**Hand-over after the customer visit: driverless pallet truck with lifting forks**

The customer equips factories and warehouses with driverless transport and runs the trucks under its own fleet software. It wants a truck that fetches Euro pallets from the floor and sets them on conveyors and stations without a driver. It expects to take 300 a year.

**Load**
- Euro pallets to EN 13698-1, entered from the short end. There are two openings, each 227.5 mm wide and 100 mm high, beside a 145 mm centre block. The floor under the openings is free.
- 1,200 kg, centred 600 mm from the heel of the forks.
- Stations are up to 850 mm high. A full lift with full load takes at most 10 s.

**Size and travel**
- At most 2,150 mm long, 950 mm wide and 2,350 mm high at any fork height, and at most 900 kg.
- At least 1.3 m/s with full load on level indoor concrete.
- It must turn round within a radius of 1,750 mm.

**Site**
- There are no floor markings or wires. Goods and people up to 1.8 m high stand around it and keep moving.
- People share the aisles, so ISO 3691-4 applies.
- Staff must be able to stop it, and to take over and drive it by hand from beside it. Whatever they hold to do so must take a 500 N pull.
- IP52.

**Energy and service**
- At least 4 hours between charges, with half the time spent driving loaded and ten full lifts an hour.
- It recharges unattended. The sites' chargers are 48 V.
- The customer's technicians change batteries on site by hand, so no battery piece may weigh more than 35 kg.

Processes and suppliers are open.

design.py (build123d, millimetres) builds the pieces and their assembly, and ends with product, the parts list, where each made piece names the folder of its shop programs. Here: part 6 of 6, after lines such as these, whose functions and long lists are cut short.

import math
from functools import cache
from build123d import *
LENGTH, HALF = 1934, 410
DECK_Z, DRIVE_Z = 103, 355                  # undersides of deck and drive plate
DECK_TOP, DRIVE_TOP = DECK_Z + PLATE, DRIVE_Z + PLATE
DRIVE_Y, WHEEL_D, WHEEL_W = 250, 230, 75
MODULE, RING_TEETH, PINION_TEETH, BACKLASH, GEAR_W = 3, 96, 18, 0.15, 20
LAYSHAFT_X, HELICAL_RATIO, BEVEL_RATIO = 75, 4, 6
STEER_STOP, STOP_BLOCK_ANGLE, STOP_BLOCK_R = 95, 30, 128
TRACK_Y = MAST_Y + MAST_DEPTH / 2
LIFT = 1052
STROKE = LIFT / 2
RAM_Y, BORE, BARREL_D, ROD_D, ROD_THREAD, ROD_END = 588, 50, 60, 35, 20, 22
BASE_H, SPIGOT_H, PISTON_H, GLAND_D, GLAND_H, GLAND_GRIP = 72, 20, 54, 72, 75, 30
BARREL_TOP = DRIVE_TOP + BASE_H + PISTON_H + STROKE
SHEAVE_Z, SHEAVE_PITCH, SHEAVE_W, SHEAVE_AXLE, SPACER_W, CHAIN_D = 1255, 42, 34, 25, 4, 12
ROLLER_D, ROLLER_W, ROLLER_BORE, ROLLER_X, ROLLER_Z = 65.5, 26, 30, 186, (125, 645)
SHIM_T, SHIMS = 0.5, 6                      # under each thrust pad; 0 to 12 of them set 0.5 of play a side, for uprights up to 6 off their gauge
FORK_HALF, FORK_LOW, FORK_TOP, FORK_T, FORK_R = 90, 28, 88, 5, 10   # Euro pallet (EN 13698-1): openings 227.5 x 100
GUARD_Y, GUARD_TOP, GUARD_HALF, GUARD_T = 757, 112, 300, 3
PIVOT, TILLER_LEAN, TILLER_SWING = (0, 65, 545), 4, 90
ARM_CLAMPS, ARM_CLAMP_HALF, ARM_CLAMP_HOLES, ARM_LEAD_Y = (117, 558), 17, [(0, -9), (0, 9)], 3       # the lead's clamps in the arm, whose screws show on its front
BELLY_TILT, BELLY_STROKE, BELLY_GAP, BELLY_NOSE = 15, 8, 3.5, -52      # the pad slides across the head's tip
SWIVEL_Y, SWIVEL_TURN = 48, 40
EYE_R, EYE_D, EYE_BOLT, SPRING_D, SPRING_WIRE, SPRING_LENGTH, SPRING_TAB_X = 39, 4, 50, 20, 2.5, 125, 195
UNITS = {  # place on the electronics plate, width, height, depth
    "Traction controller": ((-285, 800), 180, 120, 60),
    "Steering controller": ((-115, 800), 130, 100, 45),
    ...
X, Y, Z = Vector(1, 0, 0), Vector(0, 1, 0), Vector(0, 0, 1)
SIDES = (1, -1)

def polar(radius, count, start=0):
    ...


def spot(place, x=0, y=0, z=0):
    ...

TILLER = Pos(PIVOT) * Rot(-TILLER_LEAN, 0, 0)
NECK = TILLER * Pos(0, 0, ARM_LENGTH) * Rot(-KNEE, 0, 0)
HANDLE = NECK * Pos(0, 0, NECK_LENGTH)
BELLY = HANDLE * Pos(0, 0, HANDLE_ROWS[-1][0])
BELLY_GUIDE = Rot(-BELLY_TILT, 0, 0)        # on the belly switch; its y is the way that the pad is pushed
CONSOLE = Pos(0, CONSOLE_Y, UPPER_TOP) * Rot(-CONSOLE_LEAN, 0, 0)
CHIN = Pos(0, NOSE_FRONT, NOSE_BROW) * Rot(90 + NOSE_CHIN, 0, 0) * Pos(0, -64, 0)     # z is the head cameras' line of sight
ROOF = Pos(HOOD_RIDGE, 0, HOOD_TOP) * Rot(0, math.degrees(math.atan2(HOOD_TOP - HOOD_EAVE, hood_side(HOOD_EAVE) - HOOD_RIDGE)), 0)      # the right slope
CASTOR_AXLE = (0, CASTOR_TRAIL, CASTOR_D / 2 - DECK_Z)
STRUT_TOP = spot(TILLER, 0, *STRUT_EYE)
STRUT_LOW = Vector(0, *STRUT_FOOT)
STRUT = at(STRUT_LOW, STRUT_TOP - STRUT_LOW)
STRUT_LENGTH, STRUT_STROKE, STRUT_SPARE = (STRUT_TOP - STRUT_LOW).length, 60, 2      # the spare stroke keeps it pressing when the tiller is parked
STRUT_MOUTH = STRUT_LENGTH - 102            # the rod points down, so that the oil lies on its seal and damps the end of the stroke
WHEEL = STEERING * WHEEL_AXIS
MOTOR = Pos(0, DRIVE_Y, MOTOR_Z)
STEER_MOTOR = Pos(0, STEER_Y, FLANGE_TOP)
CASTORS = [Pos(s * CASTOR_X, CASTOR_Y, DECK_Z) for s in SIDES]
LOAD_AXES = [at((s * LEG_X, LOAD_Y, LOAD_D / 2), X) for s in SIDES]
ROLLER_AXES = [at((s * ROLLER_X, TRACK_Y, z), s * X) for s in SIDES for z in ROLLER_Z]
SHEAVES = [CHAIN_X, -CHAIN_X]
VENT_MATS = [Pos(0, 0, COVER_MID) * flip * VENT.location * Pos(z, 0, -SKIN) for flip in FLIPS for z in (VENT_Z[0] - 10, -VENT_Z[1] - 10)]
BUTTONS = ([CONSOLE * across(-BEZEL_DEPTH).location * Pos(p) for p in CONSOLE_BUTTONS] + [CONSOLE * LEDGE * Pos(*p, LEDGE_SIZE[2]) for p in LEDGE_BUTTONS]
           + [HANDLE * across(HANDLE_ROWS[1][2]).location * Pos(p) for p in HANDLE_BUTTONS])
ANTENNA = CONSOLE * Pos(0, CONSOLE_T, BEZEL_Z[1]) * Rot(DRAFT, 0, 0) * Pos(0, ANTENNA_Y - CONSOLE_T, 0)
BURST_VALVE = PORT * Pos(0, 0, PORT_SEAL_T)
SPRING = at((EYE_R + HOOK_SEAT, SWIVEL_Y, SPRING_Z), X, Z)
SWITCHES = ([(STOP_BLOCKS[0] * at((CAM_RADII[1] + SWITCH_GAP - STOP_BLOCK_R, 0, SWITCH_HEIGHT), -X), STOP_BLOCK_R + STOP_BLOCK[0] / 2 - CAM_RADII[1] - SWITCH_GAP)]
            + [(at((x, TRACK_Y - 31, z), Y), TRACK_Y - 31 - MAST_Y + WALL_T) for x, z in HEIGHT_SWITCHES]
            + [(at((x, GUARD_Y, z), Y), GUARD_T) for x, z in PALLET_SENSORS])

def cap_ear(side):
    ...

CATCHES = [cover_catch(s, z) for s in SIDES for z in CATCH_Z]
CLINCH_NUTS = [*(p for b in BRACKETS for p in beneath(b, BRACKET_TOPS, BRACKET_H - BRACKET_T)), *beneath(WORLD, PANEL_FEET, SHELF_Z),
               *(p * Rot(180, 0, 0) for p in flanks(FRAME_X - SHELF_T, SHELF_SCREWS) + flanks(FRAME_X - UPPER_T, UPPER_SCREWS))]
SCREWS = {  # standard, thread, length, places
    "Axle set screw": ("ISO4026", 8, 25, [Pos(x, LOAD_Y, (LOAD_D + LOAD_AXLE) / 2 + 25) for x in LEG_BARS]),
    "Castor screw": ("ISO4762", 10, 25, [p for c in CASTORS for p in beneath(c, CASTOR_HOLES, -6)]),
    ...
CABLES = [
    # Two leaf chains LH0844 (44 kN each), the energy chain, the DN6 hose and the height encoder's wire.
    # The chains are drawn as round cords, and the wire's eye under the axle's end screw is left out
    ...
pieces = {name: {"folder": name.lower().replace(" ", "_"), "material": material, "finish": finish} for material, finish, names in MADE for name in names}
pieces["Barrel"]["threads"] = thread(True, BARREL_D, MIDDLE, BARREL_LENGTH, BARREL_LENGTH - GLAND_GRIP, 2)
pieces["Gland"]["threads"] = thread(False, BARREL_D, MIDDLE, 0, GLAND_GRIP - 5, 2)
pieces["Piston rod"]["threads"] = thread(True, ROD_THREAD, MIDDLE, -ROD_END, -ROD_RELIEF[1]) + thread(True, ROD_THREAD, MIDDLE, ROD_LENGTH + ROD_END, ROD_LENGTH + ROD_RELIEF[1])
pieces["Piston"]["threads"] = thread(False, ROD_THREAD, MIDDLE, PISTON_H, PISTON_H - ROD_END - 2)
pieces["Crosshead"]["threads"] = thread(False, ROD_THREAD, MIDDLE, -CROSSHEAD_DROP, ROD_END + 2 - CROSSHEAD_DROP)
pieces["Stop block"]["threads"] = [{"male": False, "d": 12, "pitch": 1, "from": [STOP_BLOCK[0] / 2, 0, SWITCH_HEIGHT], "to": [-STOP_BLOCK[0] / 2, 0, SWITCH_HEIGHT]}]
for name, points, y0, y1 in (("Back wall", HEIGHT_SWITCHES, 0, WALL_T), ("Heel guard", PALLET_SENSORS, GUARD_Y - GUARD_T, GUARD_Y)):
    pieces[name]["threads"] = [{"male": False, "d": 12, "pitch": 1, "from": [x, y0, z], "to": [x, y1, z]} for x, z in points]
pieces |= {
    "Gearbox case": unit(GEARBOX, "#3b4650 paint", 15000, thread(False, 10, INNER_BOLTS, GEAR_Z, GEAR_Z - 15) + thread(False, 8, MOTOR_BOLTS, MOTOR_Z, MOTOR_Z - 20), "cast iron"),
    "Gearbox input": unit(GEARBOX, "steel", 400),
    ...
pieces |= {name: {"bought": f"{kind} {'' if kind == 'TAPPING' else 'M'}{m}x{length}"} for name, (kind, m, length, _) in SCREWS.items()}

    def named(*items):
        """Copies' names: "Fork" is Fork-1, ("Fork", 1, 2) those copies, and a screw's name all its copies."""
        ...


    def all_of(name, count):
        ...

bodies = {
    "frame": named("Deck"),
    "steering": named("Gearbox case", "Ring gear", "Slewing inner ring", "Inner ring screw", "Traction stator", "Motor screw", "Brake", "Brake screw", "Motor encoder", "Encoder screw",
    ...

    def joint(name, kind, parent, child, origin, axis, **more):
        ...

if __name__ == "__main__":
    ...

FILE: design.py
    joints = [
        joint("steer", "hinge", "frame", "steering", (0, DRIVE_Y, DRIVE_Z), Z, range=[-90, 90]),
        joint("traction", "hinge", "steering", "drive wheel", WHEEL.position, X),
        joint("layshaft", "hinge", "steering", "layshaft", (LAYSHAFT_X, DRIVE_Y, 240), Z),
        joint("rotor", "hinge", "steering", "rotor", MOTOR.position, Z),
        joint("pinion", "hinge", "frame", "pinion", STEER_MOTOR.position, Z),
        joint("lift", "slide", "frame", "carriage", (0, TRACK_Y, sum(ROLLER_Z) / 2), Z, range=[0, LIFT]),
        joint("ram", "slide", "frame", "ram", (0, RAM_Y, BARREL_TOP), Z, range=[0, STROKE]),
        # Let go, the tiller is centred by its coil spring and parked by the gas spring.
        joint("swivel", "hinge", "frame", "yoke", (0, SWIVEL_Y, DRIVE_Z), Z, range=[-SWIVEL_TURN, SWIVEL_TURN], after={"tiller": 70}, holds_by="hand"),
        joint("tiller", "hinge", "yoke", "tiller", PIVOT, X, range=[0, TILLER_SWING], holds_by="hand"),
        joint("belly", "slide", "tiller", "belly pad", spot(BELLY * BELLY_GUIDE, z=14), Plane(BELLY * BELLY_GUIDE).y_dir, range=[0, BELLY_STROKE], holds_by="hand"),
        joint("strut swing", "hinge", "yoke", "strut rod", STRUT_LOW, X, range=[-1, 6]),
        joint("strut stroke", "slide", "strut rod", "strut tube", spot(STRUT, z=STRUT_MOUTH), Plane(STRUT).z_dir, range=[STRUT_SPARE - STRUT_STROKE, STRUT_SPARE]),
    ]
    for k, side in enumerate(("right", "left"), 1):
        bodies |= {f"{side} castor": named(("Castor fork", k)), f"{side} castor wheel": named(("Castor wheels", k)),
                   f"{side} load roller": named(("Load roller", k), ("Load bearing outer", 2 * k - 1, 2 * k))}
        joints += [joint(f"{side} castor", "hinge", "frame", f"{side} castor", spot(CASTORS[k - 1], z=-14), Z),
                   joint(f"{side} castor wheel", "hinge", f"{side} castor", f"{side} castor wheel", spot(CASTORS[k - 1], *CASTOR_AXLE), X),
                   joint(f"{side} load roller", "hinge", "frame", f"{side} load roller", LOAD_AXES[k - 1].position, X)]
    for k, x in enumerate(SHEAVES, 1):
        bodies[f"sheave {k}"] = named(("Sheave", k), ("Sheave bearing outer", 2 * k - 1, 2 * k))
        joints.append(joint(f"sheave {k}", "hinge", "ram", f"sheave {k}", (x, RAM_Y, SHEAVE_Z), X))
    for k, place in enumerate(ROLLER_AXES, 1):
        bodies[f"guide roller {k}"] = named(("Guide roller", k))
        joints.append(joint(f"guide roller {k}", "hinge", "carriage", f"guide roller {k}", spot(place, z=ROLLER_W / 2), X))

    def joined(how, first, *others):
        return [[*named(first), other, how] for other in named(*others)]

    joins = [
        # MAG fillet welds, but forks and heel plates are welded through to the carriage plate. A fork's seam is ground flush under its heel plate,
        # whose own seam ends in a fillet of 6, clear of the heel guard.
        *joined("weld", "Deck", "Right core wall", "Left core wall", "Nose plate", "Bulkhead"),
        *joined("weld", "Drive plate", "Right core wall", "Left core wall", "Nose plate", "Bulkhead", "Right side frame", "Left side frame", all_of("Battery cradle", 4)),
        *joined("weld", "Bulkhead", all_of("Leg bar", 4), "Right mast", "Left mast", all_of("Corner cheek", 2), "Back wall", "Cylinder foot", all_of("Foot gusset", 2)),
        *joined("weld", "Cross bar", "Right mast", "Left mast", "Cylinder collar", "Back wall"),
        *joined("weld", "Cylinder foot", all_of("Foot gusset", 2)),
        *joined("weld", ("Corner cheek", 1), "Right corner plate"), *joined("weld", ("Corner cheek", 2), "Left corner plate"),
        *[j for k, mast in enumerate(("Right mast", "Left mast"), 1)
          for j in joined("weld", mast, ("Leg plate", k + 2), "Back wall") + joined("weld", ("Mast foot", k), mast, ("Leg plate", k + 2))],
        *[j for k in range(1, 5) for j in joined("weld", ("Leg bar", k), ("Leg plate", (k + 1) // 2, (k + 5) // 2), ("Leg nose", (k + 1) // 2))],
        *joined("weld", "Carriage plate", all_of("Roller cheek", 2), all_of("Chain lug", 2), all_of("Fork", 2), all_of("Fork bar", 4), all_of("Carriage rib", 4), all_of("Heel plate", 2)),
        *[j for k in (1, 2) for j in joined("weld", ("Roller cheek", k), ("Roller stub", 2 * k - 1, 2 * k)) + joined("weld", ("Fork", k), ("Fork nose", k), ("Heel plate", k), ("Fork bar", 2 * k - 1, 2 * k))],
        *joined("weld", "Barrel", "Cylinder base"), *joined("weld", "Bumper", all_of("Bumper lug", 2)),
        *joined("weld", "Tiller well", "Well foot", "Shelf", all_of("Cover lug", 4)),
        *joined("weld", "Yoke base", "Yoke spindle", all_of("Yoke cheek", 2), all_of("Strut lug", 2)), *joined("weld", "Tiller stop", all_of("Yoke cheek", 2)),
        *joined("weld", "Right cover", ("Cover hanger", 1, 2)), *joined("weld", "Left cover", ("Cover hanger", 3, 4)),
        *joined("weld", "Tiller arm", "Tiller neck", "Tiller tip", all_of("Tiller lug", 2)), *joined("weld", "Tiller hub", all_of("Tiller lug", 2)),
        *[j for k in (1, 2) for j in joined("weld", ("Battery tray", k), ("Battery cradle", 2 * k - 1, 2 * k)) + joined("glue", ("Battery tray", k), ("Battery pad", k))],
        *joined("weld", "Tiller neck", all_of("Tiller spine", 2)), *joined("weld", "Grip bar", all_of("Tiller spine", 2)),
        *joined("weld", "Top plate", "Lidar post", all_of("Head cheek", 2)), *joined("weld", "Lidar post", "Post plug"),
        *[j for k in (1, 2) for j in joined("weld", ("Rear panel", k), ("Fan cowl", k)) + joined("glue", ("Rear panel", k), ("Vent mat", 2 * k - 1, 2 * k))],
        # Adhesive, magnets and interference fits
        *joined("glue", "Cap", all_of("Cap ear", 2), all_of("Cap post", 4)), *joined("glue", "Head nose", "Camera pod"), *joined("glue", "Hood", "Post plinth"),
        *[j for k in (1, 2) for j in joined("glue", ("Fork", k), ("Fork pad", 2 * k - 1, 2 * k))],
        *joined("magnet", "Right cover", ("Pot magnet", 1, 2)), *joined("magnet", "Left cover", ("Pot magnet", 3, 4)),
        *joined("press", "Drive plate", all_of("Flange dowel", 2)), *joined("press", "Tiller hub", "Hub pin"), *joined("press", "Swivel block", all_of("Swivel bearing outer", 2)),
        *[j for k in (1, 2) for j in joined("press", ("Yoke cheek", k), ("Tiller bush", k))],
        *[j for k in range(1, 5) for j in joined("press", ("Sensor bracket", k), ("Clinch nut", 2 * k - 1, 2 * k))],
        *joined("press", "Shelf", ("Clinch nut", *range(9, 16))), *joined("press", "Top frame", ("Clinch nut", *range(16, 20))),
        *[j for k in (1, 2) for j in joined("press", ("Load roller", k), ("Load bearing outer", 2 * k - 1, 2 * k))],
        *[j for k in (1, 2) for j in joined("press", ("Sheave", k), ("Sheave bearing outer", 2 * k - 1, 2 * k))],
    ]

    # ======== Order of assembly

    def put(way, travel, *items):
        return {"put": named(*items), "from": list(Vector(way).normalized()), "travel": travel}

    def lay(*items):
        return {"put": named(*items)}

    def lead(path, *items):
        return {"put": named(*items), "path": [list(move) for move in path]}

    def drive(*items, reach=2):
        """Screws go in along their own axes, one step for each direction."""
        steps = {}
        for copy in named(*items):
            name, _, k = copy.rpartition("-")
            _, _, length, places = SCREWS[name]
            way = tuple(round(v, 5) + 0.0 for v in Plane(places[int(k) - 1]).z_dir)
            steps.setdefault((name, way), {"put": [], "from": list(way), "travel": length + reach})["put"].append(copy)
        return list(steps.values())

    def group(name, *steps):
        return {"group": name, "steps": [s for step in steps for s in (step if isinstance(step, list) else [step])]}

    def axis(place):
        return Plane(place).z_dir

    def fit_switch(k):
        way = -axis(SWITCHES[k - 1][0])
        return [put(way, 60, ("Proximity switch", k) if k < 4 else ("Pallet sensor", k - 3)), put(way, 65, ("Switch nut", k))]

    def fit_clinch_nuts(*numbers):
        return [put(axis(CLINCH_NUTS[k - 1]), 10, ("Clinch nut", k)) for k in numbers]

    def squeeze_in(*items):
        # Seals, guide rings and the circlip are stretched or squeezed into their grooves
        return {**lay(*items), "in_place": "opened"}

    def fit_charge_pad(k):
        return group(f"pad {k}", lay(("Charge pad", k)), drive(("Charge lead screw", k)), *[put(Z, 16, (name, k)) for name in ("Charge lug", "Lug washer", "Lug nut")])

    def fit_thrust_pad(k):
        way = axis(ROLLER_AXES[k - 1])
        return [*(put(way, 20, ("Pad shim", SHIMS * (k - 1) + n + 1)) for n in range(SHIMS)), put(way, 20, ("Thrust pad", k))]

    def fit_button(item, k):
        return [put(axis(BUTTONS[k - 1]), 30, item), put(-axis(BUTTONS[k - 1]), 24, ("Button nut", k))]

    def fit_anchors(*numbers):
        """The nut under the plate sets the chain's length, with 30 to take up; the one above locks it."""
        return [*(step for k in numbers for step in (group(f"anchor {k}", lay(("Chain anchor", k)), put(-Z, 50, ("Anchor lock nut", k))), put(Z, 50, f"@anchor {k}"))),
                put(-Z, 20, ("Anchor nut", *numbers))]

    def fit_sheave(k, way, first, second):
        """Its bearings are pressed in on the bench, by their outer rings; then it slides onto the axle."""
        bearing = lambda n: [("Sheave bearing inner", n), ("Sheave bearing outer", n)]
        return [group(f"sheave {k}", lay(("Sheave", k)), put(-way, 20, *bearing(first)), put(way, 25, ("Sheave spacer", 2 * k)), put(way, 20, *bearing(second))),
                put(way, 80, ("Sheave spacer", 2 * k - 1)), put(way, 80, f"@sheave {k}")]

    def fit_lamps(*numbers):
        return [put(Z, 60, ("Lamp lens", *numbers)), put(Z, 60, ("Lamp board", *numbers)), *drive(("Lamp screw", *[n for k in numbers for n in (2 * k - 1, 2 * k)]))]

    ARM_UP, ARM_BACK, HANDLE_UP, CONSOLE_OUT = axis(TILLER), Plane(TILLER).y_dir, -Plane(HANDLE).y_dir, -Plane(CONSOLE).y_dir
    order = group(
        "all",
        # The chassis is welded, tapped and coated. Cables, hose and chains are laid as their ends come in, and have no steps
        lay("Deck"), put(Z, 30, "Right core wall", "Left core wall"), put(-Y, 100, "Nose plate"), put(Y, 30, "Bulkhead"), put(Z, 30, "Drive plate"),
        put(Y, 30, all_of("Leg bar", 4)), put(-Z, 30, ("Leg plate", 1, 2)), put(Z, 30, ("Leg plate", 3, 4)), put(Y, 50, all_of("Leg nose", 2)),
        put(Y, 100, "Cylinder foot"), put(Y, 100, all_of("Foot gusset", 2)), put(Z, 320, "Right mast", "Left mast"), put(-Y, 60, "Back wall"), put(-Y, 60, "Cross bar"),
        put(Y, 30, all_of("Mast foot", 2)),
        put(Y, 120, "Cylinder collar"), put(Y, 100, "Right corner plate", "Left corner plate"), put(X, 30, ("Corner cheek", 1)), put(-X, 30, ("Corner cheek", 2)),
        put(Z, 40, all_of("Battery cradle", 4)), put(Z, 40, all_of("Battery tray", 2)), put(X, 30, "Right side frame"), put(-X, 30, "Left side frame"),
        put(Z, 30, all_of("Plate grommet", 3)), put(Y, 100, all_of("Wall grommet", 2)), put(Z, 30, ("Lead grommet", 1)), put(Y, 100, ("Lead grommet", 2)),
        put(X, 220, ("Battery pad", 1)), put(-X, 220, ("Battery pad", 2)),
        # Wheels, charging pads, low sensors and the blue lights
        *[step for k, way in ((1, X), (2, -X)) for step in (
            group(f"roller {k}", lay(("Load roller", k)), *[put(w, 20, ("Load bearing inner", n), ("Load bearing outer", n)) for n, w in ((2 * k - 1, X), (2 * k, -X))]),
            put(Z, 90, f"@roller {k}"), put(Z, 60, ("Load spacer", 2 * k - 1, 2 * k)), put(way, 140, ("Load axle", k)),
            put(-Z, 30, ("Castor plate", k), ("Castor fork", k), ("Castor wheels", k)),
            group(f"scanner {k}", lay(("Sensor bracket", k)), fit_clinch_nuts(2 * k - 1, 2 * k), put(-Z, 20, ("Scanner", k), ("Scanner optics", k)), drive(("Scanner screw", 2 * k - 1, 2 * k))),
            group(f"side camera {k}", lay(("Sensor bracket", k + 2)), fit_clinch_nuts(2 * k + 3, 2 * k + 4), put(way, 20, ("Camera", k)), drive(("Camera screw", 2 * k - 1, 2 * k))),
            put(way, 240, ("Board spacer", 3 * k - 2, 3 * k - 1, 3 * k)), put(way, 240, ("Strip board", k)), drive(("Board screw", 3 * k - 2, 3 * k - 1, 3 * k)),
            put(-Y, 520, ("Diffuser", k)), drive(("Diffuser screw", *range(4 * k - 3, 4 * k + 1)), reach=510),
            put(way, 120, f"@side camera {k}"), put(-Y, 150, f"@scanner {k}"))],
        drive("Axle set screw", "Castor screw", "Bracket screw"),
        put(-Z, 60, "Charge block"), put(-Z, 30, all_of("Charge block washer", 2)), drive("Charge block screw"),
        fit_charge_pad(1), fit_charge_pad(2), put(-Z, 50, "@pad 1"), put(-Z, 50, "@pad 2"), drive("Charge pad screw"),
        put(-Z, 90, "Charge clamp"), drive("Charge clamp screw"),
        # The drive module is built on the bench and lowered through the drive plate.
        group("drive module", lay("Gearbox case", "Gearbox input", "Gearbox layshaft", "Gearbox hub"), put(-X, 160, "Wheel centre", "Drive tyre"), drive("Wheel screw"),
              put(Z, 90, "Ring gear"), put(Z, 70, "Slewing inner ring", "Slewing outer ring"), drive("Inner ring screw"), put(Z, 30, "Drive flange"), drive("Outer ring screw"),
              put(Z, 110, "Traction stator", "Traction rotor"), put((*polar(1, 1, STOP_BLOCK_ANGLE - 90)[0], 0), 120, "Steering cam"), drive("Motor screw"),
              put(Z, 40, all_of("Stop block", 2)), drive("Stop block screw"), fit_switch(1), put(Z, 80, "Brake", "Brake disc"), drive("Brake screw"),
              put(Z, 30, "Motor encoder"), drive("Encoder screw"),
              group("steering gear", lay("Steering motor", "Steering shaft"), put(-Z, 30, "Steering pinion"), put(-Z, 10, ("End washer", 3)), drive("Pinion screw")),
              put(Z, 400, "@steering gear"), drive("Steering motor screw")),
        put(Z, 30, all_of("Flange dowel", 2)), put(Z, 1150, "@drive module"), drive("Flange screw"),
        # Rear panels, carriage and lift
        *[step for k in (1, 2) for step in (
            group(f"rear panel {k}", lay(("Rear panel", k)), put(Y, 20, ("Fan cowl", k)), put(-axis(VENT_MATS[2 * k - 1]), 20, ("Vent mat", 2 * k - 1, 2 * k))),
            put(Y, 150, f"@rear panel {k}"))],
        drive("Panel screw", reach=100),
        put(Y, 100, "Wire encoder"), drive("Wire encoder screw", reach=120), fit_switch(2), fit_switch(3), fit_anchors(1, 2),
        put(Y, 100, ("Chain end", 1)), drive(("Chain end screw", 1, 2), reach=100),
        put(-Y, 520, all_of("Fan", 2), "Disconnect"), put(-Y, 520, all_of("Fan guard", 2)), drive("Fan screw", "Disconnect screw"),
        group("carriage", lay("Carriage plate"), put(-Y, 30, all_of("Roller cheek", 2)), put(X, 30, ("Roller stub", 1, 2)), put(-X, 30, ("Roller stub", 3, 4)),
              put(-Y, 100, all_of("Chain lug", 2)), put(Y, 30, all_of("Fork bar", 4)), put(Z, 70, all_of("Fork", 2)), put(-Z, 60, all_of("Fork nose", 2)),
              put(Z, 30, all_of("Heel plate", 2)), put(-Y, 100, all_of("Carriage rib", 4)), put(-Y, 100, ("Chain end", 2)), drive(("Chain end screw", 3, 4)),
              *[put(axis(place), 30, ("Guide roller inner", k), ("Guide roller", k)) for k, place in enumerate(ROLLER_AXES, 1)],
              *[fit_thrust_pad(k) for k in range(1, 5)], drive("Pad screw"), fit_anchors(3, 4), put(Z, 20, all_of("Fork pad", 4)),
              put(Y, 30, ("Camera", 3)), drive("Fork camera screw"),
              group("heel", lay("Heel guard"), fit_switch(4), fit_switch(5)),
              lead([Y * 40, Z * 100], "@heel"), drive("Guard screw")),
        put(Z, 1780, "@carriage"),
        group("cylinder", lay("Cylinder base"), put(Z, 25, "Barrel"), put(Z, 60, "Collar bush"),
              group("piston", lay("Piston"), squeeze_in("Piston seal"), squeeze_in(all_of("Piston guide ring", 2)), put(Z, 30, "Piston rod")), put(Z, 600, "@piston"),
              group("gland", lay("Gland"), squeeze_in("Rod guide ring"), squeeze_in("Rod wiper"), put(Z, 10, "Breather")), put(Z, 260, "@gland"), put(Z, 30, "Crosshead"),
              put(X, 150, "Sheave axle"), drive("Crosshead set screw"), fit_sheave(1, X, 1, 2), fit_sheave(2, -X, 4, 3),
              put(-X, 10, ("End washer", 1)), put(X, 10, ("End washer", 2)), drive("Sheave screw")),
        put(Z, 1420, "@cylinder"), drive("Cylinder screw"),
        group("valve", lay("Burst valve"), put(Y, 15, "Port seal")), lead([-Y * 50, Z * 300, -Y * 30, Z * 1200], "@valve"),
        lead([-Y * 15, Z * 300, -Y * 30, Z * 1200], "Hose elbow"),
        group("fork scanner", lay("Scanner bracket"), put(-Z, 20, ("Scanner", 3), ("Scanner optics", 3)), drive(("Scanner screw", 5, 6))),
        put(Y, 240, "@fork scanner"), drive("Scanner bracket screw", reach=140), put(Y, 120, "Carriage cover"), drive("Carriage cover screw"),
        # Shelf, power pack and electronics; the batteries go in and out through the side frames.
        group("swivel block", lay("Swivel block"), put(-Z, 20, "Swivel bearing inner", "Swivel bearing outer"), put(Z, 65, "Swivel spacer"),
              put(Z, 20, ("Swivel bearing inner", 2), ("Swivel bearing outer", 2))),
        put(-Y, 100, "@swivel block"), drive("Swivel block screw"),
        group("shelf", lay("Well foot"), put(ARM_UP, 40, "Tiller well"), put(Y, 40, "Shelf"),
              put(X, 20, ("Cover lug", 1, 2)), put(-X, 20, ("Cover lug", 3, 4)), fit_clinch_nuts(*range(9, 16)),
              *[put(axis(place), 12, ("Pot magnet", k)) for k, place in enumerate(CATCHES, 1)],
              put(-ARM_BACK, 70, "Buffer"), put(ARM_BACK, 10, "Buffer nut"), put(ARM_BACK, 40, "Cable clamp"), drive("Clamp screw"),
              put(-ARM_BACK, 80, "Well grommet", "Saddle clamp"), drive("Saddle screw"), put(Z, 60, all_of("Plus block", 3), "Minus block"), drive("Block screw"),
              group("electronics", lay("Electronics plate"), put(-Y, 30, *UNITS), drive("Unit screw"), put(-Y, 80, ("Board spacer", *range(7, 13))), put(-Y, 80, "Power board"),
                    drive(("Board screw", *range(7, 13)))),
              put(Z, 360, "@electronics"), drive("Plate screw"), put(Z, 340, "Pump manifold", "Pump motor", "Oil tank"), drive("Pump screw"), put(Z, 340, "Speaker"), drive("Speaker screw")),
        put(-Y, 560, "@shelf"), *[lead([Z * 32, X * 35 * s, -Y * 100], ("Well screw", k)) for k, s in ((1, -1), (2, 1))], drive("Shelf screw"),
        put(X, 220, ("Battery", 1)), put(-X, 220, ("Battery", 2)), put(-Y, 480, all_of("Battery bar", 2)), drive("Battery bar screw"),
        group("top frame", lay("Top frame"), fit_clinch_nuts(*range(16, 20))), lead([Z * 100, -Y * 560], "@top frame"), drive("Top frame screw"), fit_lamps(1, 2),
        # Console, guards, cap, tiller and head. The cap lifts a little and slides off forward, so the console stays on.
        put(Z, 760, all_of("Mast duct", 2)), put(-Y, 100, all_of("Pane clip", 8)), drive("Duct screw"),
        group("console", lay("Console bracket"), put(CONSOLE_OUT, 40, "Display", "Display glass"), drive("Display screw"),
              group("bezel", lay("Console bezel"), fit_button("Start button", 1), fit_button(("Button", 1), 2), fit_button("Halt button", 3),
                    put(axis(ANTENNA), 15, "Antenna"), put(-axis(ANTENNA), 10, "Antenna nut")),
              put(CONSOLE_OUT, 70, "@bezel"), drive("Bezel screw"),
              group("ledge", lay("Console ledge"), fit_button("Mode switch", 4), fit_button("Power button", 5)), put(CONSOLE_OUT, 70, "@ledge"), drive("Ledge screw"),
              lead([CONSOLE_OUT * 10, -axis(CONSOLE) * 40], all_of("Ledge nut", 2))),
        put(Z, 760, "@console"), drive("Console screw"), put(Z, 760, "Guard pane"), drive("Pane screw"),
        group("cap", lay("Cap"), put(-Z, 160, all_of("Cap post", 4)), *[put(axis(cap_ear(s)), 20, ("Cap ear", k)) for k, s in enumerate(SIDES, 1)],
              *[put(Z, 60, ("Stop button", k), ("Stop knob", k)) for k in (1, 2)], put(-Z, 160, all_of("Stop button nut", 2))),
        lead([Z * 60, -Y * 560], "@cap"), lead([-Z * 100, X * 80], ("Cap screw", 1, 2)), lead([-Z * 100, -X * 80], ("Cap screw", 3, 4)),
        group("tiller", lay("Tiller hub"), put(X, 60, ("Tiller lug", 1)), put(-X, 60, ("Tiller lug", 2)), put(ARM_UP, 80, "Tiller arm"), put(-ARM_BACK, 30, "Tiller tip"),
              put(axis(NECK), 30, "Tiller neck"), put(axis(NECK), 50, all_of("Tiller spine", 2)), put(X, 220, "Grip bar"),
              lead([axis(NECK) * 70, HANDLE_UP * 50], "Strain relief"), drive("Neck screw"),
              *[lead([ARM_UP * (60 - z), ARM_BACK * 60], ("Arm clamp", k)) for k, z in ((2, ARM_CLAMPS[1]), (1, ARM_CLAMPS[0]))], drive("Arm screw"),
              put(HANDLE_UP, 40, "Tiller node"), drive("Node screw"),
              put(X, 140, "Right throttle"), put(-X, 140, "Left throttle"), put(-HANDLE_UP, 50, "Handle base"), put(HANDLE_UP, 70, "Belly switch", "Belly pad"),
              group("lid", lay("Handle lid"), fit_button(("Button", 2), 6), fit_button(("Button", 3), 7), fit_button("Horn button", 8)),
              put(HANDLE_UP, 50, "@lid"), drive("Handle screw")),
        group("yoke", lay("Yoke base"), put(-Z, 20, "Yoke spindle"), put(Z, 30, all_of("Strut lug", 2)), put(Z, 30, all_of("Yoke cheek", 2)), put(Y, 60, "Tiller stop"),
              put(-X, 15, ("Tiller bush", 1)), put(X, 15, ("Tiller bush", 2)), put(ARM_UP, 90, "@tiller"), put(-X, 80, "Tiller pin"), put(-Y, 60, "Hub pin"),
              put(X, 15, "Sensor magnet"), put(X, 15, "Angle sensor"), drive(("Angle sensor screw", 1, 2)),
              put(-Y, 80, "Gas spring tube", "Gas spring rod"), put(-X, 60, "Lower strut pin"), put(-X, 60, "Upper strut pin"), put(-Y, 40, all_of("Strut clip", 2))),
        lead([Z * 145, -Y * 420], "@yoke"), squeeze_in("Spindle clip"), put(-Z, 15, ("Sensor magnet", 2)),
        group("spindle eye", lay("Eye bolt"), put(-X, 30, ("Eye bolt nut", 3))), put(X, 45, "@spindle eye"),
        group("swivel bracket", lay("Swivel bracket"), put(-Z, 15, ("Angle sensor", 2)), drive(("Angle sensor screw", 3, 4)),
              group("eye", lay(("Eye bolt", 2)), put(X, 30, ("Eye bolt nut", 1))), put(-X, 25, "@eye"), put(X, 20, ("Eye bolt nut", 2))),
        lead([-Z * 20, -Y * 100], "@swivel bracket"), drive("Swivel bracket screw"), put(-Y, 70, "Centring spring"),
        group("mast top", lay("Top plate"), put(Z, 20, "Lidar post"), put(Z, 20, "Post plug"), put(X, 20, ("Head cheek", 1)), put(-X, 20, ("Head cheek", 2)),
              put(-Z, 100, "Post grommet"), put(-Z, 100, all_of("Carriage stop", 2)), drive("Stop screw")),
        put(Z, 180, "@mast top"), drive("Top plate screw"), fit_lamps(3, 4),
        group("head cameras", lay("Camera bracket"), put(axis(CHIN), 30, ("Camera", 4, 5)), drive(("Camera screw", 5, 6, 7, 8)), put(axis(CHIN), 10, all_of("Standoff", 2))),
        put(-Y, 60, "@head cameras"), drive("Camera bracket screw"),
        group("nose", lay("Head nose"), put(axis(CHIN), 20, "Camera pod")), put(-Y, 120, "@nose"), drive("Chin screw"),
        put(X, 10, ("Hood washer", 1, 2)), put(-X, 10, ("Hood washer", 3, 4)),
        group("hood", lay("Hood"), put(Z, 20, "Post plinth"), put(axis(ROOF), 15, "Roof antenna"), put(-axis(ROOF), 10, ("Antenna nut", 2))), put(Z, 350, "@hood"), drive("Hood screw"),
        put(Z, 20, "Lidar tray"), put(Z, 20, "Lidar plate"), drive("Lidar plate screw"), put(Z, 30, "Cable bush"), put(Z, 20, "Lidar base", "Lidar window", "Lidar top"), drive("Lidar screw"),
        # Covers
        group("bumper", lay("Bumper"), put(Y, 20, all_of("Bumper lug", 2))), put(-Y, 560, "@bumper"), drive("Bumper screw", "Bumper lug screw"), put(-Y, 560, "Skirt"), drive("Skirt screw"),
        group("right cover", lay("Right cover"), put(-X, 10, ("Cover hanger", 1, 2))), group("left cover", lay("Left cover"), put(X, 10, ("Cover hanger", 3, 4))),
        put((1, -1, 0), 400, "@right cover"), put((-1, -1, 0), 400, "@left cover"), drive("Cover screw"),
    )["steps"]

    PAYLOAD, OIL_BAR = 1200, 160
    LOAD_CENTRE = [0, GUARD_Y + 600, FORK_TOP]
    product = {
        "name": "Driverless pallet jack, 1,200 kg",
        "yearly": 300,
        "pieces": pieces,
        "bodies": bodies,
        "joins": joins,
        "joints": joints,
        "stops": [{"joint": "lift", "at": 0, "between": ["Roller cheek-1", "Leg plate-3"]}, {"joint": "lift", "at": LIFT, "between": ["Guide roller-2", "Carriage stop-1"]},
                  {"joint": "ram", "at": 0, "between": ["Piston-1", "Cylinder base-1"]}, {"joint": "ram", "at": STROKE, "between": ["Piston-1", "Gland-1"]},
                  {"joint": "tiller", "at": 0, "between": ["Tiller arm-1", "Buffer-1"]}, {"joint": "tiller", "at": TILLER_SWING, "between": ["Tiller lug-1", "Tiller stop-1"]},
                  *[{"joint": "swivel", "at": s * SWIVEL_TURN, "between": ["Yoke base-1", "Well foot-1"]} for s in SIDES],
                  *[{"joint": "belly", "at": end, "between": ["Belly pad-1", "Belly switch-1"]} for end in (0, BELLY_STROKE)]],
        "springs": [{"copy": "Centring spring-1", "from": ["yoke", list(spot(SPRING))], "to": ["frame", list(spot(SPRING, z=SPRING_LENGTH))]}],
        "loops": [{"between": ["strut tube", "tiller"], "at": list(STRUT_TOP), "axis": list(X)}],
        "couples": [
            {"follows": "pinion", "drive": "steer", "ratio": -RING_TEETH / PINION_TEETH, "between": ["Steering pinion-1", "Ring gear-1"]},
            {"follows": "layshaft", "drive": "traction", "ratio": BEVEL_RATIO, "between": ["Gearbox layshaft-1", "Gearbox hub-1"], "unit": True},
            {"follows": "rotor", "drive": "layshaft", "ratio": -HELICAL_RATIO, "between": ["Gearbox input-1", "Gearbox layshaft-1"], "unit": True},
            {"follows": "lift", "drive": "ram", "ratio": LIFT / STROKE, "cable": True},       # on the two leaf chains
        ],
        # Traction is a 4.8 N m motor through 24:1, steering a 1.27 N m motor through 213:1, and the ram 160 bar on a 50 bore, less 5% in its seals.
        "drives": [
            {"joint": "traction", "by": ["Traction stator-1", "Traction rotor-1"], "rated": 105, "peak": 300, "speed": 750, "brake": True},
            {"joint": "steer", "by": ["Steering motor-1", "Steering shaft-1"], "rated": 200, "peak": 400, "speed": 80},
            # Without power the pack's check valve and its closed lowering valve trap the oil under the ram; the burst valve shuts if the hose fails.
            # The pack's flow regulator lets the forks down at 100 mm/s under any load.
            {"joint": "ram", "by": ["Barrel-1", "Piston rod-1"], "rated": 29800, "peak": 29800, "speed": 65},
        ],
        "tools": [{"on": "Fork-1", "at": LOAD_CENTRE, "payload_kg": PAYLOAD}],
        "rolls": {"along": [0, -1, 0], "driven_by": "traction",
                  "wheels": [["traction", "Drive tyre-1"], *[[f"{side} {wheel}", f"{piece}-{k}"] for wheel, piece in (("load roller", "Load roller"), ("castor wheel", "Castor wheels"))
                                                             for k, side in enumerate(("right", "left"), 1)]]},
        "carries": [{"on": ["Fork-1", "Fork-2"], "newtons": round(PAYLOAD * 9.81)}],
        "cables": CABLES,
        "order": order,
        "show": [{"move": {"traction": -400}, "seconds": 1}, {"move": {"ram": 425}, "seconds": 1.5}, {"move": {"traction": 0, "ram": 100}, "seconds": 1.2},
                 {"move": {"tiller": 70}, "seconds": 0.7}, {"move": {"swivel": SWIVEL_TURN, "steer": 90}, "seconds": 0.9}, {"move": {"swivel": 0, "steer": 0}, "seconds": 0.7},
                 {"move": {"tiller": 0, "ram": 0}, "seconds": 0.7}],
        "spec": {"size": [2 * HALF, LENGTH, 2110], "grams": 780000, "volts": 48, "watts": 4500, "ip": 52,
                 "loads": [{"in": "Barrel-1", "bar": OIL_BAR}],
                 "flows": [{"of": "oil", "bar": OIL_BAR, "in": list(spot(BURST_VALVE, z=33)), "out": [0, RAM_Y, DRIVE_TOP + BASE_H - 3], "bore": 5}]},
    }
